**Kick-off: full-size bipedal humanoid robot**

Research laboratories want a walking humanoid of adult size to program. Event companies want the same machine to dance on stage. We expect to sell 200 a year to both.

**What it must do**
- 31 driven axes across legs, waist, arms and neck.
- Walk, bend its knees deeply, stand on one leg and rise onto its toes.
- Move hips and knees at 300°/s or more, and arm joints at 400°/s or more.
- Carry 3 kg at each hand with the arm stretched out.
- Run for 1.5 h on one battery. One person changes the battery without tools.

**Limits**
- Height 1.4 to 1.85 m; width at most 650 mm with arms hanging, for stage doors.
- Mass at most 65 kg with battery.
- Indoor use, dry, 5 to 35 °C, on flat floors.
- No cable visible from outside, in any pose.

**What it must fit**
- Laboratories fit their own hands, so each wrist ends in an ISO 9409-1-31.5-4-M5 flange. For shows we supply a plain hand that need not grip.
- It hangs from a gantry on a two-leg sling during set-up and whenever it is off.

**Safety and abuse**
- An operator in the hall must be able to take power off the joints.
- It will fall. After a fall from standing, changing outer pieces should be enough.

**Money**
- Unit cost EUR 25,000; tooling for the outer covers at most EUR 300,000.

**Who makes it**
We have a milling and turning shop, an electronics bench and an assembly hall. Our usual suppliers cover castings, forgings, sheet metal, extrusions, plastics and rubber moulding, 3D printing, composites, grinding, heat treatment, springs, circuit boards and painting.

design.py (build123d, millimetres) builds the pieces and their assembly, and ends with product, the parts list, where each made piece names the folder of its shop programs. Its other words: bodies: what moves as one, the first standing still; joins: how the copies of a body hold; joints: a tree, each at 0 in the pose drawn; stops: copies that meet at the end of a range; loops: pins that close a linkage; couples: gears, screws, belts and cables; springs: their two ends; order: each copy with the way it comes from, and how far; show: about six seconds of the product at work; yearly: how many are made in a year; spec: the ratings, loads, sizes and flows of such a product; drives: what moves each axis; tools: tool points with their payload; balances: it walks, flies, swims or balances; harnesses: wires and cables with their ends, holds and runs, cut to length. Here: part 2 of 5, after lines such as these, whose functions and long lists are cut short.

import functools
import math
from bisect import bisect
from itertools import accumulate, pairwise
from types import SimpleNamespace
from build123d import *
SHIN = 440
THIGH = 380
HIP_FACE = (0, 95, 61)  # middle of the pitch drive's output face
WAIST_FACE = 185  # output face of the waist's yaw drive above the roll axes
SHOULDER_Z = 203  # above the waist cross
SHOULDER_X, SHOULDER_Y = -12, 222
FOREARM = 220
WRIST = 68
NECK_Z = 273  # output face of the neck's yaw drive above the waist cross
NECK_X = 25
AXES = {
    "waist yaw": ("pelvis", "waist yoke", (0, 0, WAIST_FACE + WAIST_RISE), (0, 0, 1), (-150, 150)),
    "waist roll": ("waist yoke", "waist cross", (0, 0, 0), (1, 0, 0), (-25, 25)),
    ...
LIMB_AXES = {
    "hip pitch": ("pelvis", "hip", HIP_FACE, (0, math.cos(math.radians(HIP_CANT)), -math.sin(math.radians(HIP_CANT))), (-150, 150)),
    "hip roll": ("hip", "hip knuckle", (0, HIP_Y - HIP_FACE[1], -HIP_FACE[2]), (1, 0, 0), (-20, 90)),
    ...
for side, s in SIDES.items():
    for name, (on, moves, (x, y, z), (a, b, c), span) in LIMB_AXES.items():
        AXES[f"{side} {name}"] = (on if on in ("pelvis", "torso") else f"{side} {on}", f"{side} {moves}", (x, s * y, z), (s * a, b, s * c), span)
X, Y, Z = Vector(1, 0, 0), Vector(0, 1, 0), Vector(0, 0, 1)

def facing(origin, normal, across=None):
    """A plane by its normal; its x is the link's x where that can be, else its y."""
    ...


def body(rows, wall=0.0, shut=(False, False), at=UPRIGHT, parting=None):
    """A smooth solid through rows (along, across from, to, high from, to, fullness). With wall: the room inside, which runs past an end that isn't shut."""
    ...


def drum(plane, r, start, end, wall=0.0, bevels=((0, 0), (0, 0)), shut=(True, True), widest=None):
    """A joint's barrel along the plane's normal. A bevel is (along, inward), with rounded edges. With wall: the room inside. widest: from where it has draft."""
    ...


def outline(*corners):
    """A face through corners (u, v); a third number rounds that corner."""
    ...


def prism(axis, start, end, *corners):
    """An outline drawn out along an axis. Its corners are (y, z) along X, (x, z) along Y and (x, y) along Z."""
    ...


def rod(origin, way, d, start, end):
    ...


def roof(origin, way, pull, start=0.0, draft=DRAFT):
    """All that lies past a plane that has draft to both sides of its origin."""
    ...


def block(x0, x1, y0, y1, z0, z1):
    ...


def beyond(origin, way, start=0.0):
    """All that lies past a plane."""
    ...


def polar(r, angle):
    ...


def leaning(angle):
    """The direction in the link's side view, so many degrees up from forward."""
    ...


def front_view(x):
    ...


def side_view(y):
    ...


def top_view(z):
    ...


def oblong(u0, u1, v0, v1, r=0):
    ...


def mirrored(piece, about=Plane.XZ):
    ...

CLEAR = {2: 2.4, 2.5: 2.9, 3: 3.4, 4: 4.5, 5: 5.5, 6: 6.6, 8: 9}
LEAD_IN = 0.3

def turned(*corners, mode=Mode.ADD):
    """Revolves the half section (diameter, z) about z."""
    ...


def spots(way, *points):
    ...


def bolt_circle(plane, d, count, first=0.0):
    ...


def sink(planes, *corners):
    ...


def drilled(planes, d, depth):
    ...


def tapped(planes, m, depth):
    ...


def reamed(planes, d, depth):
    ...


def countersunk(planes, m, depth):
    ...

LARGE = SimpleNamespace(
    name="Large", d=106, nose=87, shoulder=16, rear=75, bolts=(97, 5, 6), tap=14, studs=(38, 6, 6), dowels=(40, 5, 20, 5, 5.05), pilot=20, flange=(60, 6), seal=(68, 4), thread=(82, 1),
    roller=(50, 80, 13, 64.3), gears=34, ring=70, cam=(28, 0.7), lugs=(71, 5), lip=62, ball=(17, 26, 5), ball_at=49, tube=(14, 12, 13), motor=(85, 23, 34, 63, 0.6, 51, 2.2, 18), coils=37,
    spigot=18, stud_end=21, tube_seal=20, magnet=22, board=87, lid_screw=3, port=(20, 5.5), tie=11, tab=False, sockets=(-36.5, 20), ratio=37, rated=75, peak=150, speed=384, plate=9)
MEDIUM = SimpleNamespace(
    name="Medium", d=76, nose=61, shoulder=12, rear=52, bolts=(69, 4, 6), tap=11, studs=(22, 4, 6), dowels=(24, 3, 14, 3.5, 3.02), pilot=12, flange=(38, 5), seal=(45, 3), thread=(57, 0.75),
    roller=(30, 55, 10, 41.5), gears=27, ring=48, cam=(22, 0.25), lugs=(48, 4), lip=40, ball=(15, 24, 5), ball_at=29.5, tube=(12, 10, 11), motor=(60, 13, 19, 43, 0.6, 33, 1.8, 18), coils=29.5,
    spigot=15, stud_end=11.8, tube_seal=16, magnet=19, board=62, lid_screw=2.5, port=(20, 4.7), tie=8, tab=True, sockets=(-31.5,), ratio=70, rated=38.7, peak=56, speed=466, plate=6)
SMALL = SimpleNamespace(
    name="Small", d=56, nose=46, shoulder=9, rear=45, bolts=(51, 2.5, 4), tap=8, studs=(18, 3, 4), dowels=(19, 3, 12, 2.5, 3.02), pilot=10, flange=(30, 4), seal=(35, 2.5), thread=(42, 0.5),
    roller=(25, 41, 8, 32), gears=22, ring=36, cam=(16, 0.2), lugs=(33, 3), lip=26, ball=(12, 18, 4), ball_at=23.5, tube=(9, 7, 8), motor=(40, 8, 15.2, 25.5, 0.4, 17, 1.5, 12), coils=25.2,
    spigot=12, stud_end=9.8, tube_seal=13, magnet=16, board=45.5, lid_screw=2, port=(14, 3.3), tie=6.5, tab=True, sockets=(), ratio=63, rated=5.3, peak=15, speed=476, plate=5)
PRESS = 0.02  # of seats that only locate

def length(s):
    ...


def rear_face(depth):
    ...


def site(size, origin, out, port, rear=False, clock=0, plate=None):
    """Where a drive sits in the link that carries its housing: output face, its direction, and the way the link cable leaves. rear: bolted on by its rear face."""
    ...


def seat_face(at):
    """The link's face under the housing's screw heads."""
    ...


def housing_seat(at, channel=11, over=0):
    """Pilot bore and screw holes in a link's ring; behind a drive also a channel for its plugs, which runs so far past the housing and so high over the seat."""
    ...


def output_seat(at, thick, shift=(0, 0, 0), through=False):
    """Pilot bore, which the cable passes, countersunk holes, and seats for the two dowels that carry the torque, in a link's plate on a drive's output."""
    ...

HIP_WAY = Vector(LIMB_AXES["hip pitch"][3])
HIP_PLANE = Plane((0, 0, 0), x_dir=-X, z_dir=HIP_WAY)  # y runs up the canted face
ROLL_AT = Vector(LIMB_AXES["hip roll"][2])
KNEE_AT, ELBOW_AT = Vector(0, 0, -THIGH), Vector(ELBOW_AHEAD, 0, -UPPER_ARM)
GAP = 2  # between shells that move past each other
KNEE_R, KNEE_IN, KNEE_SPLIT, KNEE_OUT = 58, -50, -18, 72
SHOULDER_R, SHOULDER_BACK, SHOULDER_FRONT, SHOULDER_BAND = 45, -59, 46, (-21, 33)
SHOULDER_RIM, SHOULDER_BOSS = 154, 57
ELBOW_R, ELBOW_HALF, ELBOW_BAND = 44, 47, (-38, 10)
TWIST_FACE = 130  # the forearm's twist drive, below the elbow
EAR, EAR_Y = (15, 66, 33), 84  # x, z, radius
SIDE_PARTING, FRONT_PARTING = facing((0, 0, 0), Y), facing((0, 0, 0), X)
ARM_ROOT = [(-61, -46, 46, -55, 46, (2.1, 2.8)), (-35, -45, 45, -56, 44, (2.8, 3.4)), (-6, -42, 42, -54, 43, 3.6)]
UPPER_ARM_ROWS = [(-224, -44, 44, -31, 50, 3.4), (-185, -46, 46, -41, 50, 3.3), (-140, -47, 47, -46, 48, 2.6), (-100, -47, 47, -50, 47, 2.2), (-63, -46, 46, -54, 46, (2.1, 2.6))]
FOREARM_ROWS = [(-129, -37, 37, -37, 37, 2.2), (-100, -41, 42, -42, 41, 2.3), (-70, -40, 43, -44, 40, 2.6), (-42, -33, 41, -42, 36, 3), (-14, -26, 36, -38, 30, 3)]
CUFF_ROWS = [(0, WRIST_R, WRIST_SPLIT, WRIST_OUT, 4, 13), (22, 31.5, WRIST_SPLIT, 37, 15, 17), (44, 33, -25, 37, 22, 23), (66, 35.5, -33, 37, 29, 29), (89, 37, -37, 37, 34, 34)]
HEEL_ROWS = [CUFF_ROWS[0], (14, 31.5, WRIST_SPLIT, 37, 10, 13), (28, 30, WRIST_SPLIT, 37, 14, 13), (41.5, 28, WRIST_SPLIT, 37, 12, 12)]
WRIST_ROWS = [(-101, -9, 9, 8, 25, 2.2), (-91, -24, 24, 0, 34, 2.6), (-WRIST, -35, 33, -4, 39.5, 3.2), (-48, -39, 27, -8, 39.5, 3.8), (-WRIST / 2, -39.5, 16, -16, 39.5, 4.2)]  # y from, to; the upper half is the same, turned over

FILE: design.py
@functools.cache
def shoulder_skin(wall=0.0):
    rim, face, (back, front) = SHOULDER_RIM + 1.5 - SHOULDER_Y, -56, SHOULDER_BAND
    ends = lambda way, start, end: [roof(way * end, way, Z, -wall - 0.1), *[roof(way * start, -way, Z, -0.1)] * (not wall)]
    collar = drum(facing((0, 0, 0), Y), SHOULDER_BOSS - 4, rim, face, wall, ((0, 0), (6, 12)), (False, True)).cut(*ends(Y, rim, face))
    band = drum(facing((0, 0, 0), X), SHOULDER_R - 1, back, front, wall, ((0, 0), (3, 3)), (False, True)).cut(*ends(X, back, front))
    sides = [(x - k * (1 + wall + 0.5 * abs(z)), k * z * (27 - wall), (6 - wall) * abs(z)) for x, k in ((front, 1), (back, -1)) for z in (-1, 0, 1)]
    return collar.fuse(band, prism(Y, face - 2 - wall, -20, *sides))


@functools.cache
def arm_root_skin(wall=0.0):
    fork = block(SHOULDER_BAND[0] - 1 - wall, SHOULDER_BAND[1] + 1 + wall, -60, 60, -37 - wall, 60)
    return body(ARM_ROOT, wall, (False, True)).fuse(drum(facing((0, 0, 0), X, Z), SHOULDER_R + 1, SHOULDER_BACK, SHOULDER_FRONT, wall, ((9, 7), (7, 7)))).cut(fork)


@functools.cache
def upper_arm_skin(wall=0.0):
    arm = body(UPPER_ARM_ROWS, wall, (True, False), parting=SIDE_PARTING).cut(roof(ELBOW_AT, leaning(-22), Y, -wall))
    return arm.fuse(drum(facing(ELBOW_AT, Y, -Z), ELBOW_R + 1.5, -ELBOW_HALF - 1, ELBOW_HALF + 1, wall, ((7, 8.5), (8, 6.5)), widest=0))


@functools.cache
def forearm_skin(wall=0.0):
    inner, outer = ELBOW_BAND
    cheeks = [rod((0, 0, 0), Y, 2 * (ELBOW_R + 1 + GAP + wall), *span) for span in ((-60, inner + wall), (outer - wall, 60))]
    arm = body(FOREARM_ROWS, wall, (False, True)).cut(beyond((0, 0, 0), leaning(26), -wall)).cut(*cheeks)
    return arm.fuse(drum(facing((0, 0, 0), Y, Z), ELBOW_R, inner, outer, wall, shut=(True, False)))


def round_ended(rows, wall):
    """A smooth limb that ends in a half round about its drive."""
    faces = [top_view(z + 0.2 * wall * (z > 0)) * outline(*[(k * (half - wall), y, r - wall) for k in (1, -1) for y, r in ((near + wall, a), (far - wall, b))[::k]]) for z, half, near, far, a, b in rows]
    return Solid.make_loft([face.outer_wire() for face in faces]).fuse(Solid.revolve(faces[0].split(Plane.YZ), 180, Axis.Y))


@functools.cache
def cuff_skin(wall=0.0):
    return round_ended(CUFF_ROWS, wall)


@functools.cache
def wrist_skin(wall=0.0):
    """One band that winds from the side of the cuff to the front of the hand."""
    lower = [(z, -y1, -y0, x0, x1, n) for z, y0, y1, x0, x1, n in WRIST_ROWS]
    upper = [(-WRIST - z, x0, x1, y0, y1, n) for z, y0, y1, x0, x1, n in lower[-2::-1]]
    return body(lower + upper, wall, (True, True))


@functools.cache
def hand_skin(wall=0.0):
    return Plane((0, 0, 0), -Y, -Z) * round_ended(HEEL_ROWS, wall)


WAIST_AT = Vector(AXES["waist yaw"][2])
SHOULDER_AT = Vector(LIMB_AXES["shoulder pitch"][2])
WRIST_AT, HAND_AT, ANKLE_AT = Vector(0, 0, -FOREARM), Vector(0, 0, -WRIST), Vector(0, 0, -SHIN)
ROLL_FACE, YAW_FACE, KNEE_FACE = 48, -151, -20
SHOULDER_FACE, ARM_ROLL_FACE, ARM_YAW_FACE, ELBOW_FACE, WRIST_FACE = 160, 15, -112, -24, 26
CALF_UPPER, CALF_LOWER, CALF_FACE, SHIN_WEB = (-6, -170), (14.5, -252), 19, 13
THIGH_FLANGE, THIGH_HALF, THIGH_FOOT, THIGH_FOOT_X, FLANGE = 24, 33, 8, 45, 6
BRACKET_HALF, FOREARM_HALF, FOREARM_RIB, ROOT_FILLET = 21, 17, 5, 6.5
WAIST_DRIVE_Z, WAIST_DRIVE_Y = 100, 37
CRANK, CRANK_THICK, BALL_WIDTH = 42, 7, 16
LUGS = {"Ankle lever block": 14, "Waist lever block": 20}  # half widths
CROSS_BEARING, CROSS_X, CROSS_Y, CHEEK, EYE_R = (12, 28, 8), 20, 19, 10.5, 18
CROSS_JOURNAL, CROSS_SEAT = CROSS_BEARING[0] + PRESS / 2, CROSS_BEARING[1] + PRESS  # m5 and H7
BLOCK_BASE, BLOCK_FOOT, BLOCK_BOLT, BLOCK_HALF, LEVER_FOOT = -30, 7, 24.5, 29.5, 42.5
STEM_HALF, STEM_Z, FORK_THICK = 14, (40, 64), 5.5
FORK_BOLTS = [(x, z) for x in (-7.5, 7.5) for z in (46.5, 57.5)]
BLOCK_BOLTS = [(x * (CROSS_X + CHEEK / 2), y * BLOCK_BOLT) for x in (1, -1) for y in (1, -1)]
LEVER_BOLTS = [(LEVER_FOOT - 5.5, y * BLOCK_BOLT) for y in (1, -1)]
YOKE_BACK, YOKE_HALF = -31.5, BLOCK_HALF + 0.5
KEEL_Z, KEEL, RISER_TOP = 10, 6, WAIST_FACE - MEDIUM.shoulder
RISER, RISER_FILLET = 9, 3
KEEL_BOLTS, RISER_BOLTS = [(x, 44) for x in (-11, 11)], [(x, 45.5) for x in (-11, 11)]
HUB_BOARD, HUB_POSTS = (96, 60), [(x, y) for x in (-16, 16) for y in (-25, 25)]
SIDE_Y, SIDE_BACK, SIDE_FRONT = WAIST_DRIVE_Y + MEDIUM.shoulder - MEDIUM.plate, -40, 56
SIDE_MID = SIDE_Y + MEDIUM.plate / 2
DECK_Z, DECK = 257, 12
STEM_BOLTS, DECK_BOLTS = [(-33, 47), (-24, 55)], (-28, -8, 44)
STEM_DOWELS, DOWEL = [(-35, 59), (-23, 44.5)], (4, 12)
PIN, PIN_OUT = (3, 10), 3  # the dowels that locate the frames on each other, and how far they stand out
KEEL_PINS, RISER_PINS, DECK_PINS, MOUNT_PINS = [(x, 44) for x in (-16.5, 16.5)], [(0, 46)], [(18, SIDE_MID)], [(SHOULDER_X, y) for y in (69, 93)]
FORK_PINS, BLOCK_PINS = (43.5, 60.5), [(CROSS_X + CHEEK / 2, 12)]
MOUNT_BOLTS = [(SHOULDER_X + x, y) for x in (-13, 13) for y in (72, 90)]
EYE_Y, HANDLE_FOOT, HANDLE_BAR, HANDLE_D = 106, (-68, 92), (-124, 66, 314), 16
BATTERY = (-114, -43, 60, 42, 178)  # back, front, half width, bottom, top
BATTERY_SHOULDER = (12, 20)  # its upper corners are cut off, so wide and so high
CAGE_BOLTS, POWER_POSTS = (66, 164), (130, 220)
COMPUTER_AT, COMPUTER_SIZE, FAN = (10, 195), (96, 88, 32), 40
COMPUTER_BOLTS = [(COMPUTER_AT[0] + x, COMPUTER_AT[1] + z) for x in (-29, 29) for z in (-34, 34)]
FAN_BOLTS = [(COMPUTER_AT[0] + k * 16, COMPUTER_AT[1] + k * 16) for k in (-1, 1)]
CAMERA, CAMERA_BOLT, CHEST_CAMERA_X, HEAD_CAMERA_X, SHELF = (22, 80, 22), 22.5, 76, 80, (56, 63)
SOLE_TOP, FOOT_PLATE, SPINE, SPINE_FILLET = -56, 6, 10, 4
PLATE = {"hip": 8, "knuckle": 12, "thigh": 9, "shin": 9, "shoulder": 7, "upper arm": 7, "forearm": 6, "small": 5, "yoke": 7}

# Where the shells are screwed on: places on the frames, looking out
PELVIS_POSTS = [facing((x * 20, y * 53, 146.5), X * x) for x in (1, -1) for y in (1, -1)]
KEEL_POSTS = [facing((x * 22, 0, KEEL_Z - KEEL / 2), X * x) for x in (1, -1)]
YOKE_POSTS = [facing((0, y * YOKE_HALF, BLOCK_BASE - PLATE["yoke"] / 2), Y * y) for y in (1, -1)]
HIP_POSTS = [facing(ROLL_AT + X * 36.5 + way * 54, way) for way in (-HIP_PLANE.y_dir, HIP_WAY)]
KNUCKLE_POSTS = spots(X, *[(ROLL_FACE + PLATE["knuckle"], y, z) for y in (-20, 20) for z in (-24, -52)]) + spots(-X, *[(-54, y, YAW_FACE + length(LARGE) + LARGE.plate / 2 - 0.5) for y in (-8, 8)])
THIGH_PAD = 5  # the lowest post stands out past the shells' seam
THIGH_POSTS = spots(-Y, *[(x, KNEE_FACE + LARGE.shoulder - LARGE.plate - pad, z) for x, z, pad in ((-17, -228, 0), (17, -228, 0), (0, -297, THIGH_PAD))])
THIGH_LUG = (22, -182)
THIGH_BOSSES = spots(Y, (0, THIGH_FLANGE, -228), (0, THIGH_FLANGE, -282), *[(k * THIGH_LUG[0], THIGH_FLANGE, THIGH_LUG[1]) for k in (1, -1)])
SHIN_POSTS = spots(-Y, *[(x, -SHIN_WEB, z) for x, z in ((24, -112), (0, -345), (-39, -200))])
CALF_WELL = SHIN_POSTS[-1]  # close beside the upper calf drive: a rib braces it, in place of gussets
SHIN_BOSSES = spots(Y, *[(x, SHIN_WEB, z) for x, z in ((35, -78), (35, -140), (0, -311), (3, -360))])
CALF_POSTS = spots(-X, *[(-STEM_HALF, 0, z) for z in (-328, -362)])
SHOE_POSTS = {"heel": [(x, k * 20) for x in (-68, -92) for k in (-1, 1)], "toe": [(x, k * y) for x, y in ((142, 22), (178, 16)) for k in (-1, 1)],  # the pair at each tip holds the hem down against the floor
              "instep": [(62, -36), (62, 36)]}
CHEST_POSTS = spots(-X, *[(BATTERY[1], k * y, z) for y, z in ((113, 162), (110, 92), (84, 60)) for k in (1, -1)]) + spots(X, *[(SHOULDER_X + 22, y * 116, 250) for y in (1, -1)], *[(SIDE_FRONT, y * SIDE_MID, 96) for y in (1, -1)])
SHOULDER_POSTS = [facing((ARM_ROLL_FACE + 3.5, y, z * BRACKET_HALF), Z * z) for z in (1, -1) for y in (-37, -49)]
ARM_ROOT_POSTS = spots(-X, *[(-49, y, -45) for y in (-16, 16)]) + spots(X, *[(39, y, -48.6) for y in (-6, 6)])
UPPER_ARM_POSTS = spots(Y, *[(-17, ELBOW_FACE + length(MEDIUM) + MEDIUM.plate, z) for z in (-134, -168)])
FOREARM_POSTS = [facing((x * FOREARM_HALF, ELBOW_FACE - 3, z), X * x) for x in (1, -1) for z in (-52, -61)]
CUFF_POSTS = [facing((x * 18, 24.5, z), X * x) for x in (1, -1) for z in (60, 76)]
NECK_POSTS = [facing((-p.origin.X, p.origin.Y, -p.origin.Z), -p.z_dir) for p in CUFF_POSTS]
HAND_POSTS = [facing((x, y * 17, -35.5), Y * y) for y in (1, -1) for x in (-20,)]
EAR_POSTS = [facing((EAR[0] + x, y * 31, sum(SHELF) / 2), Y * y) for y in (1, -1) for x in (-12, 12)]
COLLAR_POSTS = spots(Z, (-48, 80, DECK_Z + DECK), (20, 82, DECK_Z + DECK))
VISOR_POSTS = spots(X, *[(HEAD_CAMERA_X + 8, y, sum(SHELF) / 2 - 1) for y in (-12, 12)])
POST_TAP, BOSS_GRIP = 7, 4

SITES = {
    "waist yaw": site(MEDIUM, (0, 0, WAIST_FACE), Z, X),
    "waist": site(MEDIUM, (0, WAIST_DRIVE_Y, WAIST_DRIVE_Z), -Y, X),
    "neck yaw": site(SMALL, (NECK_X, 0, NECK_Z), Z, X, clock=90),
    "neck pitch": site(SMALL, (0, -WRIST_FACE, 0), -Y, -Z, rear=True),
    "hip pitch": site(LARGE, HIP_FACE, HIP_WAY, -X, clock=30),
    "hip roll": site(LARGE, ROLL_AT + X * ROLL_FACE, X, HIP_PLANE.y_dir - HIP_WAY, clock=-20),
    "hip yaw": site(LARGE, (0, 0, YAW_FACE), -Z, X, rear=True, clock=90),
    "knee": site(LARGE, KNEE_AT + Y * KNEE_FACE, -Y, Z),
    "upper calf": site(MEDIUM, (CALF_UPPER[0], CALF_FACE, CALF_UPPER[1]), Y, Z),
    "lower calf": site(MEDIUM, (CALF_LOWER[0], -CALF_FACE, CALF_LOWER[1]), -Y, Z),
    "shoulder pitch": site(MEDIUM, (SHOULDER_X, SHOULDER_FACE, SHOULDER_Z), Y, X),
    "shoulder roll": site(MEDIUM, (ARM_ROLL_FACE, 0, 0), X, -Z, rear=True, plate=8),
    "shoulder yaw": site(MEDIUM, (0, 0, ARM_YAW_FACE), -Z, -X, rear=True, plate=10),
    "elbow": site(MEDIUM, ELBOW_AT + Y * ELBOW_FACE, -Y, Z, rear=True),
    "wrist twist": site(SMALL, (0, 0, -TWIST_FACE), -Z, -Y, rear=True, plate=10),
    "wrist pitch": site(SMALL, (0, -WRIST_FACE, 0), -Y, Z, rear=True),
    "wrist bend": site(SMALL, (WRIST_FACE, 0, 0), X, Z, rear=True),
}


def canted(v, w, r=0):
    """(y, z) in the pelvis of the place v up the hip's pitch face and w out of it."""
    p = Vector(HIP_FACE) + HIP_PLANE.from_local_coords((0, v, w))
    return p.Y, p.Z, r


def one_side(points, z, way=Z):
    return spots(way, *[(x, y, z) for x, y in points])


def both_sides(points, z, way=Z):
    return spots(way, *[(x, k * y, z) for k in (1, -1) for x, y in points])


def pin_seats(planes):
    reamed(planes, PIN[0] - PRESS, PIN[1] - PIN_OUT + 0.5)


def pin_holes(planes, through=None):
    drilled(planes, PIN[0] + PRESS, through) if through else reamed(planes, PIN[0] + PRESS, PIN_OUT + 0.5)


def fork_pins(k, cross=(0, 0, 0)):
    return spots(Y * k, *[Vector(cross) + (0, k * CROSS_Y, z) for z in FORK_PINS])


def block_pins(way, *ends):
    return both_sides([(k * x, y) for k in ends for x, y in BLOCK_PINS], BLOCK_BASE, way)


def make_pelvis_half():
    """The plate that carries the hip's pitch drive runs round a bend, at its full section, into the riser under the deck."""
    at, inner = SITES["hip pitch"], LARGE.d / 2 + RISER_FILLET
    outer, seat, face = inner + RISER, -LARGE.shoulder, LARGE.plate - LARGE.shoulder
    with BuildPart() as half:
        with BuildSketch(front_view(-20)):
            add(outline((37, KEEL_Z), (62, KEEL_Z), canted(-inner, face), canted(outer, face, RISER + RISER_FILLET - 1), canted(outer, -76, 8.5), (52, RISER_TOP), (40, RISER_TOP), (40, 150),
                        canted(inner, -82), canted(inner, seat, RISER_FILLET), canted(-inner, seat, RISER_FILLET), canted(-inner, -38)))
        extrude(amount=40)
        with BuildSketch(seat_face(at)):
            Circle(54)
        extrude(amount=-LARGE.plate)
        housing_seat(at)
        tapped(spots(Z, *[(x, y, RISER_TOP) for x, y in RISER_BOLTS]), 5, 12)
        tapped(spots(-Z, *[(x, y, KEEL_Z) for x, y in KEEL_BOLTS]), 4, 9.5)
        tapped([p for p in PELVIS_POSTS if p.origin.Y > 0], 3, POST_TAP)
        pin_seats(one_side(KEEL_PINS, KEEL_Z, -Z) + one_side(RISER_PINS, RISER_TOP))
    return half.part


def make_pelvis_deck():
    with BuildPart() as deck:
        with BuildSketch(top_view(RISER_TOP)):
            add(outline(*[(x * k, y * k, r) for k in (1, -1) for x, y, r in ((39, -22, 20), (39, 22, 20), (17, 53, 6), (-17, 53, 6))]))
        extrude(amount=MEDIUM.plate)
        housing_seat(SITES["waist yaw"])
        countersunk(both_sides(RISER_BOLTS, RISER_TOP + MEDIUM.plate), 5, MEDIUM.plate)
        pin_holes(both_sides(RISER_PINS, RISER_TOP, -Z), MEDIUM.plate)
    return deck.part


def make_pelvis_keel():
    with BuildPart() as keel:
        with BuildSketch(top_view(KEEL_Z)):
            RectangleRounded(44, 102, 8)
        extrude(amount=-KEEL)
        drilled(both_sides(KEEL_BOLTS, KEEL_Z), CLEAR[4], KEEL)
        drilled(spots(Z, *[(x, y, KEEL_Z) for x, y in HUB_POSTS]), 3, KEEL)
        tapped(KEEL_POSTS, 3, POST_TAP)
        pin_holes(both_sides(KEEL_PINS, KEEL_Z), KEEL)
    return keel.part


HIP_RING, HIP_HEEL = Plane(X * (ROLL_FACE - LARGE.shoulder), HIP_PLANE.y_dir, -X), -56
HIP_PAD = 40  # the bracket reaches so far back, for a cable clip beside its screws


def hip_ring(grow=0.0):
    (_, v, w), r, top = HIP_PLANE.to_local_coords(ROLL_AT), 54 + grow, PLATE["hip"]
    return outline((HIP_HEEL - grow, -grow), (27, -grow), (27, top + grow), (v + r, top + grow, 10.5 - grow), (v + r, w + r, r - 0.1), (v - r, w + r, r - 0.1), (v - r, 24 - grow, 49 + grow), (HIP_HEEL - grow, 11.3 - grow, 4.5 - grow))


@functools.cache
def make_left_hip_bracket():
    face = HIP_RING.origin.X
    with BuildPart() as bracket:
        with BuildSketch(HIP_PLANE):
            add(outline((HIP_PAD, -2, 12), (HIP_PAD, 27, 18), (-face - LARGE.plate, 27), (-face - LARGE.plate, HIP_HEEL), (-face, HIP_HEEL), (20, -26, 24)))
        extrude(amount=PLATE["hip"])
        with BuildSketch(HIP_PLANE):  # a lip closes the pelvis in front
            Circle(56)
            add(oblong(-60, -face, -44, 27), mode=Mode.INTERSECT)
        extrude(amount=2)
        with BuildSketch(HIP_RING):
            add(hip_ring())
        extrude(amount=-LARGE.plate)
        housing_seat(SITES["hip roll"])
        output_seat(SITES["hip pitch"], PLATE["hip"], HIP_FACE, through=True)
        tapped(HIP_POSTS, 3, POST_TAP)
    return bracket.part


def make_right_hip_bracket():
    return mirrored(make_left_hip_bracket())


def make_hip_knuckle():
    under, front = YAW_FACE + length(LARGE), ROLL_FACE + PLATE["knuckle"]
    with BuildPart() as knuckle:
        with BuildSketch(top_view(under)):
            add(outline(*[(x, k * y, r) for k in (1, -1) for x, y, r in ((front, 38, 0), (ROLL_FACE - 4, 38, 10.5), (26, 54, 36), (-54, 54, 42))[::k]]))
        extrude(amount=2 * LARGE.plate)
        with BuildSketch(top_view(under + LARGE.plate)):  # leaves a rib on each side of the ring
            add(outline(*[(x, k * y, r) for k in (1, -1) for x, y, r in ((ROLL_FACE, 29, 10.5), (10, 47, 0), (10, 60, 0), (-60, 60, 0))[::k]]))
        extrude(amount=LARGE.plate, mode=Mode.SUBTRACT)
        with BuildSketch(front_view(ROLL_FACE)):
            add(outline(*[(k * y, z, r) for k in (1, -1) for y, z, r in ((38, under, 0), (38, -52, 10), (31, -34, 20), (26, 27, 26))[::k]]))
        extrude(amount=PLATE["knuckle"])
        housing_seat(SITES["hip yaw"])
        output_seat(SITES["hip roll"], PLATE["knuckle"], ROLL_AT)
        tapped(KNUCKLE_POSTS, 3, POST_TAP)
    return knuckle.part


def boss_screw_holes(planes):
    """The outer shells of the legs are screwed on from inside, through the frame."""
    sink(planes, (4.5, 0), (4.5, -BOSS_GRIP), (9, -BOSS_GRIP), (9, -50))


THIGH_TOP = YAW_FACE - PLATE["thigh"]
THIGH_BOLTS, THIGH_PINS = [(k * THIGH_FOOT_X, 17) for k in (1, -1)], [(k * THIGH_FOOT_X, 0, THIGH_TOP) for k in (1, -1)]


def make_thigh_plate():
    """Goes on the yaw drive first, while a straight driver reaches its screws."""
    with BuildPart() as plate:
        with BuildSketch(top_view(THIGH_TOP)):
            add(outline(*[(k * x, k * y, r) for k in (1, -1) for x, y, r in ((THIGH_FOOT_X + 7, -THIGH_FLANGE, 4), (THIGH_FOOT_X + 7, THIGH_FLANGE, 4), (0, 30, 60))]))
        extrude(amount=PLATE["thigh"])
        output_seat(SITES["hip yaw"], PLATE["thigh"])
        drilled(both_sides(THIGH_BOLTS, YAW_FACE), 6, PLATE["thigh"])
        pin_seats(spots(-Z, *THIGH_PINS))
    return plate.part


def make_thigh_frame():
    """An I section whose flanges run on into a collar round the knee drive."""
    web, foot, rim, inner = KNEE_FACE + LARGE.shoulder, THIGH_TOP - THIGH_FOOT, LARGE.d / 2 + 2.6, THIGH_HALF - FLANGE
    both = lambda *corners: outline(*[(k * x, z, r) for k in (1, -1) for x, z, r in corners[::k]])
    with BuildPart() as frame:
        with BuildSketch(side_view(THIGH_FLANGE)) as side:
            add(both((THIGH_FOOT_X + 7, THIGH_TOP, 0), (THIGH_FOOT_X + 7, foot, 0), (THIGH_HALF, foot, 6.5), (THIGH_HALF, 92 - THIGH, 60), (13, 42 - THIGH, 0)))
            with Locations((0, -THIGH)):
                Circle(rim)
            fillet([v for v in side.vertices() if 42 < v.Y + THIGH < rim], 6.5)
        extrude(amount=2 * THIGH_FLANGE)
        for face, deep in ((web, web - THIGH_FLANGE), (web - LARGE.plate, THIGH_FLANGE)):  # between the flanges
            with BuildSketch(side_view(face)):
                add(both((inner, THIGH_TOP, 0), (inner, 93 - THIGH, 54), (14.2, 61 - THIGH, 8.5)))
            extrude(amount=deep, mode=Mode.SUBTRACT)
        with BuildSketch(side_view(web)):  # the drive, round whose upper half the collar stands
            with Locations((0, -THIGH)):
                Circle(LARGE.d / 2 + 0.2)
            add(oblong(-60, 60, -THIGH - 60, -THIGH - 10))
        extrude(amount=web - THIGH_FLANGE, mode=Mode.SUBTRACT)
        with BuildSketch(side_view(web - LARGE.plate)):  # the heads of its screws, and the shin's barrel
            with Locations((0, -THIGH)):
                Circle(KNEE_R + 2 * GAP + 4)
        extrude(amount=THIGH_FLANGE, mode=Mode.SUBTRACT)
        with BuildSketch(side_view(web)):  # window for the cable
            add(both((inner, THIGH_TOP, 0), (inner, -214, 10.5)))
        extrude(amount=LARGE.plate, mode=Mode.SUBTRACT)
        with BuildSketch(*THIGH_BOSSES[:2]):
            Circle(7)
        extrude(amount=web - THIGH_FLANGE)
        with BuildSketch(side_view(THIGH_FLANGE)):  # lugs for the shell's upper end
            x, z = THIGH_LUG
            add([outline(*[(k * u, z + v, r) for u, v, r in ((THIGH_HALF, 14, 0), (inner, 14, 0), (inner, 7, 6.2), (x - 7, 7, 5.5), (x - 7, -7, 5.5), (inner, -7, 6.2), (inner, -14, 0), (THIGH_HALF, -14, 0))]) for k in (1, -1)])
        extrude(amount=THIGH_FLANGE - web + LARGE.plate)
        housing_seat(SITES["knee"])
        drilled(both_sides(THIGH_BOLTS, THIGH_TOP), CLEAR[6], THIGH_FOOT)
        pin_holes(spots(Z, *THIGH_PINS), THIGH_FOOT)
        add(rod(THIGH_POSTS[2].origin, Y, 11, 0, THIGH_PAD))
        drilled(THIGH_POSTS[:2], 3, LARGE.plate)
        tapped(THIGH_POSTS[2:], 3, POST_TAP)
        boss_screw_holes(THIGH_BOSSES)
        drilled(spots(Y, (0, web, -255)), 30, LARGE.plate)
    return frame.part


@functools.cache
def make_left_shin_frame():
    (ux, uz), (lx, lz), inner, (low, high) = CALF_UPPER, CALF_LOWER, KNEE_FACE - PLATE["shin"], [z - SHIN for z in STEM_Z]
    with BuildPart() as frame:
        with BuildSketch(side_view(KNEE_FACE)):
            add(outline((-32, 28, 20), (22, 28, 22), (44, -50, 30), (44, -94), (0, -94), (0, -64, 20), (-28, -14, 26)))
        extrude(amount=PLATE["shin"])
        with BuildSketch(side_view(SHIN_WEB)):
            add(outline((0, -66), (44, -66), (44, -200, 40), (lx + 42, lz + 14, 30), (lx + 42, lz - 22, 30), (STEM_HALF, -322, 40), (STEM_HALF, low), (-STEM_HALF, low), (-STEM_HALF, -310, 40), (ux - 43, uz - 10, 40), (ux - 43, uz + 22, 36), (0, -104, 16)))
        extrude(amount=2 * SHIN_WEB)
        with BuildSketch(side_view(-SHIN_WEB)):  # the step from the knee's plate to the middle
            add(oblong(0, 44, -94, -66))
        extrude(amount=-SHIN_WEB - KNEE_FACE)
        with BuildSketch(side_view(CROSS_Y)):
            add(oblong(-STEM_HALF, STEM_HALF, low, high))
        extrude(amount=2 * CROSS_Y)
        for name in ("upper calf", "lower calf"):
            drilled([Plane(SITES[name].plane.origin - SITES[name].plane.z_dir * (CALF_FACE + SHIN_WEB), X, -SITES[name].plane.z_dir)], MEDIUM.d + 1, 2 * SHIN_WEB - MEDIUM.plate)
            housing_seat(SITES[name])
        output_seat(SITES["knee"], PLATE["shin"], KNEE_AT)
        tapped([facing((x, k * CROSS_Y, z - SHIN), Y * k) for k in (1, -1) for x, z in FORK_BOLTS], 5, 12)
        pin_seats(fork_pins(1, ANKLE_AT) + fork_pins(-1, ANKLE_AT))
        boss_screw_holes(SHIN_BOSSES)
        tapped(SHIN_POSTS + CALF_POSTS, 3, POST_TAP)
    return frame.part


def make_right_shin_frame():
    return mirrored(make_left_shin_frame())


def bearing_seat(plane):
    d, width = CROSS_SEAT, CROSS_BEARING[2]
    sink([plane], (d + 2 * LEAD_IN, 0), (d, -LEAD_IN), (d, -width), (d - 5, -width), (d - 5, -width - 1))


def make_cross(stock=0.0):
    """The universal joint of both ankles and the waist; cables pass through its middle. stock: what is left on the journals for grinding."""
    with BuildPart() as cross:
        Box(28, 28, 18)
        for plane, reach in ((Plane.YZ, CROSS_X), (Plane.XZ, CROSS_Y)):
            for d, out in ((16, reach), (CROSS_JOURNAL + stock, reach + CROSS_BEARING[2])):
                with BuildSketch(plane):
                    Circle(d / 2)
                extrude(amount=out, both=True)
        chamfer([e for e in cross.edges().filter_by(GeomType.CIRCLE) if e.arc_center.length > CROSS_X + 1], LEAD_IN)
        drilled([top_view(9)], 18, 18)
    return cross.part


def make_fork_cheek():
    with BuildPart() as cheek:
        with BuildSketch(side_view(CROSS_Y)):
            add(outline((-STEM_HALF, STEM_Z[1]), (-STEM_HALF, 30, 20), (-EYE_R, 2, 17), (-EYE_R, -EYE_R, 17.9), (EYE_R, -EYE_R, 17.9), (EYE_R, 2, 17), (STEM_HALF, 30, 20), (STEM_HALF, STEM_Z[1])))
        extrude(amount=-CHEEK)
        with BuildSketch(side_view(CROSS_Y + CHEEK)):
            add(oblong(-20, 20, STEM_Z[0] - 2, 70))
        extrude(amount=CHEEK - FORK_THICK, mode=Mode.SUBTRACT)
        bearing_seat(facing((0, CROSS_Y, 0), -Y))
        drilled(spots(-Y, *[(x, CROSS_Y, z) for x, z in FORK_BOLTS]), CLEAR[5], FORK_THICK)
        pin_holes([p.offset(FORK_THICK) for p in fork_pins(1)], FORK_THICK)
    return cheek.part

def make_pillow_block():
    top = BLOCK_BASE + BLOCK_FOOT
    with BuildPart() as pillow:
        with BuildSketch(front_view(CROSS_X)):
            add(outline((-BLOCK_HALF, BLOCK_BASE), (BLOCK_HALF, BLOCK_BASE), (BLOCK_HALF, top), (14, top, 3.5), (EYE_R, -2, 10), (EYE_R, EYE_R, 17.9), (-EYE_R, EYE_R, 17.9), (-EYE_R, -2, 10), (-14, top, 3.5), (-BLOCK_HALF, top)))
        extrude(amount=CHEEK)
        bearing_seat(facing((CROSS_X, 0, 0), -X))
        drilled(spots(-Z, *[(x, y, BLOCK_BASE) for x, y in BLOCK_BOLTS[:2]]), CLEAR[5], BLOCK_FOOT)
        pin_seats(block_pins(-Z, 1))
    return pillow.part


def make_lever_block(half):
    """A pillow block with the lug that both rods pull on."""
    top = BLOCK_BASE + BLOCK_FOOT
    with BuildPart() as lever:
        add(make_pillow_block())
        with BuildSketch(front_view(CROSS_X + CHEEK)):
            RectangleRounded(2 * half, 16, 0.8)
        extrude(amount=CRANK + 7 - CROSS_X - CHEEK)
        with BuildSketch(front_view(CROSS_X + CHEEK)):  # a buttress on a longer foot carries the lug
            add(outline(*[(k * y, z, r) for k in (1, -1) for y, z, r in ((BLOCK_HALF, BLOCK_BASE, 0), (BLOCK_HALF, top, 0), (7, top, 3.5), (7, -8, 3.5), (12, -8, 0), (12, 0, 0))[::k]]))
        extrude(amount=LEVER_FOOT - CROSS_X - CHEEK)
        if half > 16:
            tapped([facing((CRANK, k * half, 0), Y * k) for k in (1, -1)], 6, 12)
        else:
            drilled(spots(Y, (CRANK, half, 0)), 6, 2 * half)
        drilled(spots(-Z, *[(x, y, BLOCK_BASE) for x, y in LEVER_BOLTS]), CLEAR[5], BLOCK_FOOT)
    return lever.part


def make_crank():
    with BuildPart() as crank:
        with BuildSketch():
            add(outline((-17, -21, 16.5), (CRANK + 8, -7, 7.5), (CRANK + 8, 7, 7.5), (-17, 21, 16.5)))
        extrude(amount=CRANK_THICK)
        output_seat(site(MEDIUM, (0, 0, 0), Z, X), CRANK_THICK)
        drilled(spots(Z, (CRANK, 0, CRANK_THICK)), 6, CRANK_THICK)
    return crank.part


RODS = {"Long rod": 270, "Short rod": 189, "Waist rod": 100}  # from ball to ball
ROD_START, ROD_END_STUD = 22, 34


def make_rod(between):
    with BuildPart() as bar:
        with BuildSketch(top_view(-ROD_START)):
            Circle(4.5)
        extrude(amount=2 * ROD_START - between)
        tapped([top_view(-ROD_START), rear_face(between - ROD_START)], 6, 15)
    return bar.part


def sole_outline():
    """The foot plate and its pad run out to the covers' walls at heel and toe, where the foot rolls on the floor."""
    return outline(*[(x, k * y, r) for k in (1, -1) for x, y, r in ((-99.5, 40, 16), (105, 45, 80), (187.5, 36, 26))[::k]])


def make_foot_plate():
    """A spine runs from heel to toe through the pads under both blocks."""
    top, (a, b), (c, d) = SOLE_TOP + FOOT_PLATE, (-LEVER_FOOT - 0.5, 0.5 - CROSS_X), (CROSS_X - 0.5, CROSS_X + CHEEK + 0.5)
    pad = lambda start, end: [(start, 12, 6.5), (start, YOKE_HALF, 3), (end, YOKE_HALF, 3), (end, 12, 6.5)]
    with BuildPart() as plate:
        with BuildSketch(top_view(SOLE_TOP)):
            add(sole_outline())
        extrude(amount=FOOT_PLATE)
        with BuildSketch(top_view(top)):
            add(outline(*[(x, k * y, r) for k in (1, -1) for x, y, r in [(-72, 7, 6), *pad(a, b), *pad(c, d), (154, 7, 6)][::k]]))
        extrude(amount=BLOCK_BASE - top)
        fillet(plate.faces().filter_by(Plane.XY).sort_by(Axis.Z)[1].inner_wires()[0].edges(), SPINE_FILLET)
        with BuildSketch(side_view(0)):  # leaves the pads standing over the spine
            add([oblong(start, end, top + SPINE, 0, SPINE_FILLET) for start, end in ((-100, a), (b, c), (d, 200))])
        extrude(amount=YOKE_HALF, both=True, mode=Mode.SUBTRACT)
        tapped(spots(Z, *[(-x, y, BLOCK_BASE) for x, y in BLOCK_BOLTS + LEVER_BOLTS]), 5, 12)
        pin_holes(block_pins(Z, 1, -1))
        sink(spots(-Z, *[(x, y, SOLE_TOP) for posts in SHOE_POSTS.values() for x, y in posts]), (9, 0), (9, -3.5), (4.5, -3.5), (4.5, -FOOT_PLATE))
    return plate.part


def yoke_outline(grow=0.0):
    return oblong(YOKE_BACK - grow, LEVER_FOOT + 1 + grow, -YOKE_HALF - grow, YOKE_HALF + grow, 4 + grow)


def make_waist_yoke():
    with BuildPart() as yoke:
        with BuildSketch(top_view(BLOCK_BASE)):
            add(yoke_outline())
        extrude(amount=-PLATE["yoke"])
        output_seat(SITES["waist yaw"], PLATE["yoke"], WAIST_AT)
        drilled(spots(Z, *[(x, y, BLOCK_BASE) for x, y in BLOCK_BOLTS + LEVER_BOLTS]), 5, PLATE["yoke"])
        pin_holes(block_pins(Z, 1, -1), PLATE["yoke"])
        tapped(YOKE_POSTS, 3, POST_TAP)
    return yoke.part


def make_waist_stem():
    (low, high), pin, deep = STEM_Z, DOWEL[0] - PRESS, DOWEL[1] - MEDIUM.plate + 1
    with BuildPart() as stem:
        with BuildSketch(top_view(low)):
            add(outline(*[(x, k * y, r) for k in (1, -1) for x, y, r in ((STEM_HALF, CROSS_Y, 0), (-18.5, CROSS_Y, 4.2), (-18.5, SIDE_Y, 0), (SIDE_BACK, SIDE_Y, 0))[::k]]))
            Circle(7, mode=Mode.SUBTRACT)
        extrude(amount=high - low)
        tapped([facing((x, k * CROSS_Y, z), Y * k) for k in (1, -1) for x, z in FORK_BOLTS], 5, 10)
        tapped([facing((x, k * SIDE_Y, z), Y * k) for k in (1, -1) for x, z in STEM_BOLTS], 6, 16)
        reamed([facing((x, k * SIDE_Y, z), Y * k) for k in (1, -1) for x, z in STEM_DOWELS], pin, deep)
        pin_seats(fork_pins(1) + fork_pins(-1))
    return stem.part


def make_torso_side():
    outer = SIDE_Y + MEDIUM.plate
    through = lambda points: spots(Y, *[(x, outer, z) for x, z in points])
    with BuildPart() as plate:
        with BuildSketch(side_view(outer)):
            add(outline((SIDE_BACK, STEM_Z[0]), (-10, STEM_Z[0], 10), (SIDE_FRONT, 72, 20), (SIDE_FRONT, DECK_Z), (SIDE_BACK, DECK_Z)))
            with Locations(COMPUTER_AT):
                Circle(FAN / 2 - 1.5, mode=Mode.SUBTRACT)
        extrude(amount=MEDIUM.plate)
        housing_seat(SITES["waist"])
        drilled(through(STEM_BOLTS), CLEAR[6], MEDIUM.plate)
        drilled(through(STEM_DOWELS), DOWEL[0] + PRESS, MEDIUM.plate)
        drilled(through(COMPUTER_BOLTS), CLEAR[3], MEDIUM.plate)
        drilled(through(FAN_BOLTS), 3, MEDIUM.plate)
        sink([facing((0, SIDE_Y, WAIST_DRIVE_Z), -Y)], (MEDIUM.nose + 2 * LEAD_IN, 0), (MEDIUM.nose, -LEAD_IN))  # the same plate serves both sides
        tapped(spots(Z, *[(x, SIDE_MID, DECK_Z) for x in DECK_BOLTS]), 4, 12)
        pin_seats(one_side(DECK_PINS, DECK_Z))
        tapped(spots(-X, *[(SIDE_BACK, SIDE_MID, z) for z in CAGE_BOLTS]) + spots(X, *[(SIDE_FRONT, SIDE_MID, z) for z in (96, *POWER_POSTS)]), 3, 8)
    return plate.part


def make_shoulder_deck():
    top = DECK_Z + DECK
    with BuildPart() as deck:
        with BuildSketch(top_view(DECK_Z)):
            add(outline(*[(x, k * y, r) for k in (1, -1) for x, y, r in ((82, 32, 6), (52, 66, 20), (14, 118, 10), (-40, 118, 10), (-78, 100, 8), (-78, 78, 8), (-42, 54, 14))[::k]]))
        extrude(amount=DECK)
        drilled([facing((NECK_X, 0, DECK_Z), -Z)], SMALL.d + 4, DECK - SMALL.plate)
        housing_seat(SITES["neck yaw"])
        with BuildSketch(top_view(DECK_Z)):
            add(oblong(-34, -10, -34, 34, 8))
        extrude(amount=DECK, mode=Mode.SUBTRACT)
        for m, points in ((4, [(x, SIDE_MID) for x in DECK_BOLTS]), (5, MOUNT_BOLTS), (3, [(CHEST_CAMERA_X, CAMERA_BOLT)])):
            sink(both_sides(points, top), (2 * m + 0.5, 0), (2 * m + 0.5, -6), (CLEAR[m], -6), (CLEAR[m], -DECK))
        pin_holes(both_sides(DECK_PINS + MOUNT_PINS, DECK_Z, -Z))
        drilled(both_sides([HANDLE_FOOT], top), CLEAR[8], DECK)
        drilled(both_sides([(SHOULDER_X, EYE_Y)], top), 8, DECK)
        drilled(both_sides([(p.origin.X, p.origin.Y) for p in COLLAR_POSTS], top), 3, DECK)
    return deck.part


def make_shoulder_mount():
    """Drawn about the shoulder's pitch axis, at the middle of the torso."""
    ring, top = SHOULDER_FACE - MEDIUM.shoulder, DECK_Z - SHOULDER_Z
    with BuildPart() as mount:
        with BuildSketch(front_view(-22)):
            add(outline((64, 40), (ring + MEDIUM.plate, 40), (ring + MEDIUM.plate, 46), (120, top), (64, top)))
        extrude(amount=44)
        with BuildSketch(side_view(ring)):
            add(outline((-22, 46), (-22, 40, 10.5), (-39, 14, 38), (-39, -39, 38.9), (39, -39, 38.9), (39, 14, 38), (22, 40, 10.5), (22, 46)))
        extrude(amount=-MEDIUM.plate)
        housing_seat(site(MEDIUM, (0, SHOULDER_FACE, 0), Y, X))
        drilled(spots(Z, *[(x - SHOULDER_X, y, top) for x, y in MOUNT_BOLTS]), 5, top - 40)
        pin_seats(one_side([(x - SHOULDER_X, y) for x, y in MOUNT_PINS], top))
        tapped([facing((k * 22, 116, 250 - SHOULDER_Z), X * k) for k in (1, -1)], 3, POST_TAP)
    return mount.part


def make_shoulder_bracket():
    face, thick, half = SHOULDER_FACE - SHOULDER_Y, PLATE["shoulder"], BRACKET_HALF
    with BuildPart() as bracket:
        with BuildSketch(side_view(face)):
            add(outline((ARM_ROLL_FACE, -half), (ARM_ROLL_FACE, half), (-17, half, 16.9), (-17, -half, 16.9)))
        extrude(amount=-thick)
        with BuildSketch(front_view(ARM_ROLL_FACE)):
            add(outline((face, -half), (half, -half, half - 0.1), (half, half, half - 0.1), (face, half)))
            with Locations((face + 16, 0)):
                Circle(6.5, mode=Mode.SUBTRACT)  # the cable changes sides
        extrude(amount=thick)
        with BuildSketch(front_view(ARM_ROLL_FACE + thick)):  # ribs on both sides of the cable, and past the roll drive's screws
            add([outline(*[(y, k * z, r) for y, z, r in ((face, half, 0), (0, half, 0), (0, 17, 0), (-11, 17, 9), (-19, 8.5, 6), (face, 8.5, 0))]) for k in (1, -1)])
        extrude(amount=6)
        output_seat(SITES["shoulder pitch"], thick, SHOULDER_AT)
        output_seat(SITES["shoulder roll"], thick)
        tapped(SHOULDER_POSTS, 3, POST_TAP)
    return bracket.part


def make_arm_root_frame():
    roll, yaw = SITES["shoulder roll"], SITES["shoulder yaw"]
    under, back = ARM_YAW_FACE + length(MEDIUM), ARM_ROLL_FACE - length(MEDIUM)
    with BuildPart() as frame:
        with BuildSketch(front_view(back)):
            add(outline((-25, under), (25, under), (25, -38, 12), (39, -14, 38), (39, 39, 38.9), (-39, 39, 38.9), (-39, -14, 38), (-25, -38, 12)))
        extrude(amount=-roll.plate)
        with BuildSketch(top_view(under)):
            add(outline(*[(x, k * y, r) for k in (1, -1) for x, y, r in ((back, 25, 0), (back + 10, 25, 8.5), (-12, 39, 30), (16, 39, 36), (39, 17, 12))[::k]]))
        extrude(amount=yaw.plate)
        fillet([e for e in frame.edges().filter_by(Axis.Y) if (e.center() - Vector(back, 0, under + yaw.plate)).length < 0.1], ROOT_FILLET)
        with BuildSketch(top_view(under)):  # the cable from drive to drive
            add(oblong(back, 0, -MEDIUM.port[0] / 2, MEDIUM.port[0] / 2, 4.5))
        extrude(amount=20, mode=Mode.SUBTRACT)
        housing_seat(roll, channel=7.5, over=ROOT_FILLET)
        housing_seat(yaw, channel=9)
        drilled(ARM_ROOT_POSTS[2:], 3, 11)
        tapped(ARM_ROOT_POSTS[:2], 3, POST_TAP)
    return frame.part


@functools.cache
def make_left_upper_arm_frame():
    """A channel whose flanges run on into a collar round the elbow drive."""
    inner, under, (x, _, z), rim, high, port = ELBOW_FACE + length(MEDIUM), ARM_YAW_FACE - PLATE["upper arm"], ELBOW_AT, MEDIUM.d / 2 + 3, 14, MEDIUM.port[0] / 2
    with BuildPart() as frame:
        with BuildSketch(side_view(inner + MEDIUM.plate)) as side:
            add(oblong(-22, 22, z, ARM_YAW_FACE))
            with Locations((x, z)):
                Circle(rim)
            fillet([v for v in side.vertices() if 1 < v.Y - z < rim], 6.5)
        extrude(amount=MEDIUM.plate + high)
        with BuildSketch(side_view(inner)):
            add(outline((-12, under, 8.5), (12, under, 8.5), (12, -160, 20), (x + port, -174, 20), (x + port, z), (x - port, z), (x - port, -180, 9), (-12, -168, 9)))  # the cable's way to the socket
            with Locations((x, z)):
                Circle(MEDIUM.d / 2 + 0.2)
            add(oblong(x - 50, x + 50, z - 50, z - 8))
        extrude(amount=high, mode=Mode.SUBTRACT)
        with BuildSketch(top_view(under)):
            add(oblong(-22, 22, -18, inner))
        extrude(amount=PLATE["upper arm"])
        housing_seat(SITES["elbow"])
        output_seat(SITES["shoulder yaw"], PLATE["upper arm"])
        tapped(UPPER_ARM_POSTS, 3, POST_TAP)
    return frame.part


def make_right_upper_arm_frame():
    return mirrored(make_left_upper_arm_frame())


def make_forearm_frame():
    under, half, outer = length(SMALL) - TWIST_FACE, FOREARM_HALF, ELBOW_FACE - PLATE["forearm"]
    foot, flare = under + SITES["wrist twist"].plate, half + 4.5
    with BuildPart() as frame:
        with BuildSketch(side_view(ELBOW_FACE)) as side:
            add(outline(*[(k * x, z, r) for k in (1, -1) for x, z, r in ((flare, under, 0), (flare, foot, 0), (half, foot, flare - half), (half, 0, 0))[::k]]))
            Circle(24)
            fillet([v for v in side.vertices() if -24 < v.Y < -1], 20)
        extrude(amount=PLATE["forearm"] + FOREARM_RIB)
        with BuildSketch(top_view(under)):
            add(outline(*[(k * x, y, r) for k in (1, -1) for x, y, r in ((flare, outer - FOREARM_RIB, 0), (31.5, -21, 22), (29, 29, 28.9))[::k]]))
        extrude(amount=foot - under)
        with BuildSketch(side_view(outer)):  # leaves a rib on each side of the cable, and a rim round the screws
            add(oblong(-6.5, 6.5, under, 0))
            Circle(16.5)
        extrude(amount=FOREARM_RIB, mode=Mode.SUBTRACT)
        housing_seat(SITES["wrist twist"])
        output_seat(SITES["elbow"], PLATE["forearm"], ELBOW_AT)
        tapped(FOREARM_POSTS, 3, POST_TAP)
    return frame.part


def make_swivel_frame():
    """From a twist drive to the pitch drive after it: both wrists, and upside down the neck."""
    inner, top = length(SMALL) - WRIST_FACE, FOREARM - TWIST_FACE
    with BuildPart() as frame:
        with BuildSketch(side_view(inner)):
            add(outline((-18, top), (-18, 23.5, 7), (-28.5, 9, 28), (-28.5, -28.5, 28.4), (28.5, -28.5, 28.4), (28.5, 9, 28), (18, 23.5, 7), (18, top)))
        extrude(amount=-SMALL.plate)
        with BuildSketch(side_view(inner)):
            add(oblong(-18, 18, 52, top))
        extrude(amount=2)
        with BuildSketch(top_view(top)):
            add(oblong(-18, 18, -14, inner))
        extrude(amount=-PLATE["small"])
        housing_seat(SITES["wrist pitch"])
        output_seat(SITES["wrist twist"], PLATE["small"], WRIST_AT)
        tapped(CUFF_POSTS, 3, POST_TAP)
    return frame.part


def wrist_leaf(edge):
    """One leaf of the wrist link, from its axis to the corner where both leaves meet."""
    return outline((edge, -44), (edge, -24), (WRIST_FACE, -24), (10, 13.5, 13), (-26, 13.5, 13), (6, -30, 12), (23, -44, 4))


WRIST_LEAVES = (Plane((0, -WRIST_FACE, 0), X, -Y), Plane((WRIST_FACE, 0, -WRIST), -Y, X))
WRIST_POSTS = [facing(leaf.from_local_coords((6, -22, PLATE["small"])), leaf.z_dir) for leaf in WRIST_LEAVES]


@functools.cache
def make_left_wrist_link():
    with BuildPart() as link:
        with BuildSketch(*WRIST_LEAVES):
            add(wrist_leaf(WRIST_FACE + PLATE["small"]))
        extrude(amount=PLATE["small"])
        output_seat(SITES["wrist pitch"], PLATE["small"])
        output_seat(SITES["wrist bend"], PLATE["small"], -HAND_AT)
        drilled(WRIST_POSTS, 3, PLATE["small"])
    return link.part


def make_right_wrist_link():
    return mirrored(make_left_wrist_link())


TOOL_FACE = Plane((0, 0, -42), X, -Z)
TOOL_DISC, TOOL_CIRCLE, TOOL_PIN = 40, 31.5, 5.02  # ISO 9409-1-31.5-4-M5
TOOL_BOLTS = bolt_circle(TOOL_FACE, TOOL_CIRCLE, 4, 45)


def make_hand_frame():
    back, thick = WRIST_FACE - length(SMALL), 10
    with BuildPart() as frame:
        with BuildSketch(front_view(back)):
            add(outline((-17, -42), (17, -42), (17, -24, 6.5), (28.5, -10, 27), (28.5, 28.5, 28.4), (-28.5, 28.5, 28.4), (-28.5, -10, 27), (-17, -24, 6.5)))
        extrude(amount=-SMALL.plate)
        with BuildSketch(TOOL_FACE):
            add(oblong(back, 0, -17, 17))
            Circle(TOOL_DISC / 2)
        extrude(amount=-thick)
        housing_seat(SITES["wrist bend"])
        drilled([TOOL_FACE], 20, thick)
        drilled(TOOL_BOLTS, 5, thick)
        drilled(bolt_circle(TOOL_FACE, TOOL_CIRCLE, 1, 180), TOOL_PIN, thick)
        tapped(HAND_POSTS, 3, POST_TAP)
    return frame.part


def make_head_frame():
    low, high = SHELF
    with BuildPart() as frame:
        with BuildSketch(side_view(-WRIST_FACE)):
            add(outline((-14, -14, 13.9), (14, -14, 13.9), (14, 34, 20), (60, low, 12), (70, low), (70, high), (-14, high)))
        extrude(amount=PLATE["small"])
        with BuildSketch(top_view(low)):
            add(oblong(-14, HEAD_CAMERA_X + 8, -31, 31))
        extrude(amount=high - low)
        output_seat(SITES["neck pitch"], PLATE["small"])
        drilled(both_sides([(HEAD_CAMERA_X, CAMERA_BOLT)], high), CLEAR[3], high - low)
        tapped(EAR_POSTS + VISOR_POSTS, 3, POST_TAP)
    return frame.part


HANDLE_BEND = 2 * HANDLE_D
HANDLE_PATH = [(x, k * y, z) for k in (1, -1) for x, y, z in ((*HANDLE_FOOT, DECK_Z + DECK), (*HANDLE_FOOT, 300), HANDLE_BAR)[::k]]


def make_handle():
    with BuildPart() as handle:
        with BuildLine() as path:
            FilletPolyline(*HANDLE_PATH, radius=HANDLE_BEND)
        with BuildSketch(Plane(HANDLE_PATH[0])):
            Circle(HANDLE_D / 2)
        sweep(path=path.wire())
        tapped(spots(-Z, HANDLE_PATH[0], HANDLE_PATH[-1]), 8, 10)
    return handle.part


# ---- Standard parts and units, with the posts, cage and boards that carry them
CAP_HEAD = {2: (3.8, 1.5), 2.5: (4.5, 2), 3: (5.5, 2.5), 4: (7, 3), 5: (8.5, 4), 6: (10, 5), 8: (13, 6)}  # ISO 4762: head, key


def hex_socket(top, key, depth):
    extrude(top_view(top) * outline(*[polar(key / math.sqrt(3), 60 * k) for k in range(6)]), depth, dir=-Z, mode=Mode.SUBTRACT)


def make_cap_screw(m, long):
    head, key = CAP_HEAD[m]
    with BuildPart() as screw:
        turned((0, m), (0.9 * head, m), (head, 0.9 * m), (head, 0), (m, 0), (m, -long), (0, -long))
        hex_socket(m, key, 0.55 * m)
    return screw.part


def make_flat_screw(m, long):
    with BuildPart() as screw:
        turned((0, 0), (2.24 * m, 0), (m, -0.62 * m), (m, -long), (0, -long))
        hex_socket(0, {3: 2, 4: 2.5, 5: 3, 6: 4}[m], 0.44 * m)
    return screw.part


def make_button_screw(m, long):
    with BuildPart() as screw:
        turned((0, 0.55 * m), (0.8 * m, 0.55 * m), (1.75 * m, 0.15 * m), (1.75 * m, 0), (m, 0), (m, -long), (0, -long))
        hex_socket(0.55 * m, m * 2 / 3, 0.35 * m)
    return screw.part


def make_tapping_screw(d, long):
    with BuildPart() as screw:
        turned((0, 0.72 * d), (1.3 * d, 0.72 * d), (1.95 * d, 0.35 * d), (1.95 * d, 0), (d, 0), (d, d - long), (0, -long))
    return screw.part


def make_hexagon(key, bore, high):
    with BuildPart() as nut:
        with BuildSketch():
            RegularPolygon(key / 2, 6, major_radius=False)
            Circle(bore / 2, mode=Mode.SUBTRACT)
        extrude(amount=high)
    return nut.part


CLIP_BASE = 1.5


def make_cable_clip(d):
    with BuildPart() as clip:
        Box(10, 10, CLIP_BASE - 0.3, align=(Align.CENTER, Align.CENTER, Align.MIN))
        with BuildSketch(Plane.YZ):
            add(outline((-d / 2 - 1, 0), (d / 2 + 1, 0), (d / 2 + 1, CLIP_BASE + d + 1, d / 2), (-d / 2 - 1, CLIP_BASE + d + 1, d / 2)))
            with Locations((0, CLIP_BASE + d / 2)):
                Circle(d / 2, mode=Mode.SUBTRACT)
        extrude(amount=2.5, both=True)
    return clip.part


BALL_D, NUT = 14, 3


def make_rod_end():
    with BuildPart() as eye:
        with BuildSketch(Plane.XZ):
            Circle(10)
        extrude(amount=2.5, both=True)
        turned((0, -8), (4, -8), (4, -9), (6, -11), (6, -ROD_END_STUD), (0, -ROD_END_STUD))
        Sphere(BALL_D / 2 + 0.03, rotation=(90, 0, 0), mode=Mode.SUBTRACT)
    return eye.part


def make_rod_end_ball():
    with BuildPart() as ball:
        Sphere(BALL_D / 2)
        Cylinder(4.1, BALL_WIDTH)
        with Locations(*[(0, 0, k * (BALL_WIDTH - 1.2) / 2) for k in (1, -1)]):  # its necks end in seats
            Cylinder(6, 1.2)
        Cylinder(3.02, BALL_WIDTH, mode=Mode.SUBTRACT)
    return ball.part


SPACER = 4


def make_spacer():
    with BuildPart() as spacer:
        turned((3.2, 0), (6, 0), (6, SPACER), (3.2, SPACER))
    return spacer.part


def make_dowel(d, long):
    with BuildPart() as pin:
        turned((0, 0), (d - 0.4, 0), (d, 0.6), (d, long - 0.6), (d - 0.4, long), (0, long))
    return pin.part


EYE_POST, EYE_STUD, EYE_SHANK = 22, (-2, -11.5), 13


def make_eye_post():
    """Turned from bar; it brings the eye bolt up through the shell."""
    start, end = EYE_STUD
    with BuildPart() as post:
        turned((0, end), (6.4, end), (8, end + 0.8), (8, start), (6.4, start), (6.4, 0), (19, 0), (19, EYE_POST), (0, EYE_POST))
        tapped([top_view(EYE_POST)], 8, EYE_SHANK + 2)
    return post.part


def make_eye_bolt():
    with BuildPart() as bolt:
        turned((0, -EYE_SHANK), (8, -EYE_SHANK), (8, 0), (20, 0), (20, 3), (15, 6), (0, 6))  # DIN 580 M8
        with Locations((0, 0, 18.1)):
            Torus(14, 3.9, rotation=(90, 0, 0))
    return bolt.part


PLUG, PLUG_PLATE, PLUG_FLANGE, PLUG_BACK = (15.8, 8.4), (34, 16), 3, 7
PLUG_FLOAT, KEEPER, BATTERY_PLAY = 1, 7.5, 1
BUTTON, BATTERY_SOCKET, PANEL_BOSSES = (33, 165, 18), (0, 160), [(y, z) for y in (-40, 40) for z in (74, 143)]


def plug_outline(size, grow=0.0, r=0):
    (y, z), (wide, high) = BATTERY_SOCKET, size
    return oblong(y - wide / 2 - grow, y + wide / 2 + grow, z - high / 2 - grow, z + high / 2 + grow, r)


def make_battery():
    back, front, half, low, high = BATTERY
    with BuildPart() as pack:
        with BuildSketch(front_view(back)):
            add(outline(*[(k * y, z, 6) for k in (1, -1) for y, z in ((half, low), (half, high - BATTERY_SHOULDER[1]), (half - BATTERY_SHOULDER[0], high))[::k]]))
        extrude(amount=front - back)
        chamfer(pack.edges().group_by(Axis.X)[0] + pack.edges().group_by(Axis.X)[-1], 2.5)
        with BuildSketch(front_view(back)):  # the power button
            with Locations(BUTTON[:2]):
                Circle(BUTTON[2] / 2)
        extrude(amount=-10)
        with BuildSketch(front_view(front)):  # XT60 socket, in a funnel that centres the plug
            add(plug_outline(PLUG, 0.1))
        extrude(amount=-9.5, mode=Mode.SUBTRACT)
        chamfer(pack.faces().sort_by(Axis.X)[-1].inner_wires()[0].edges(), PLUG_FLOAT + 0.5)
    return pack.part
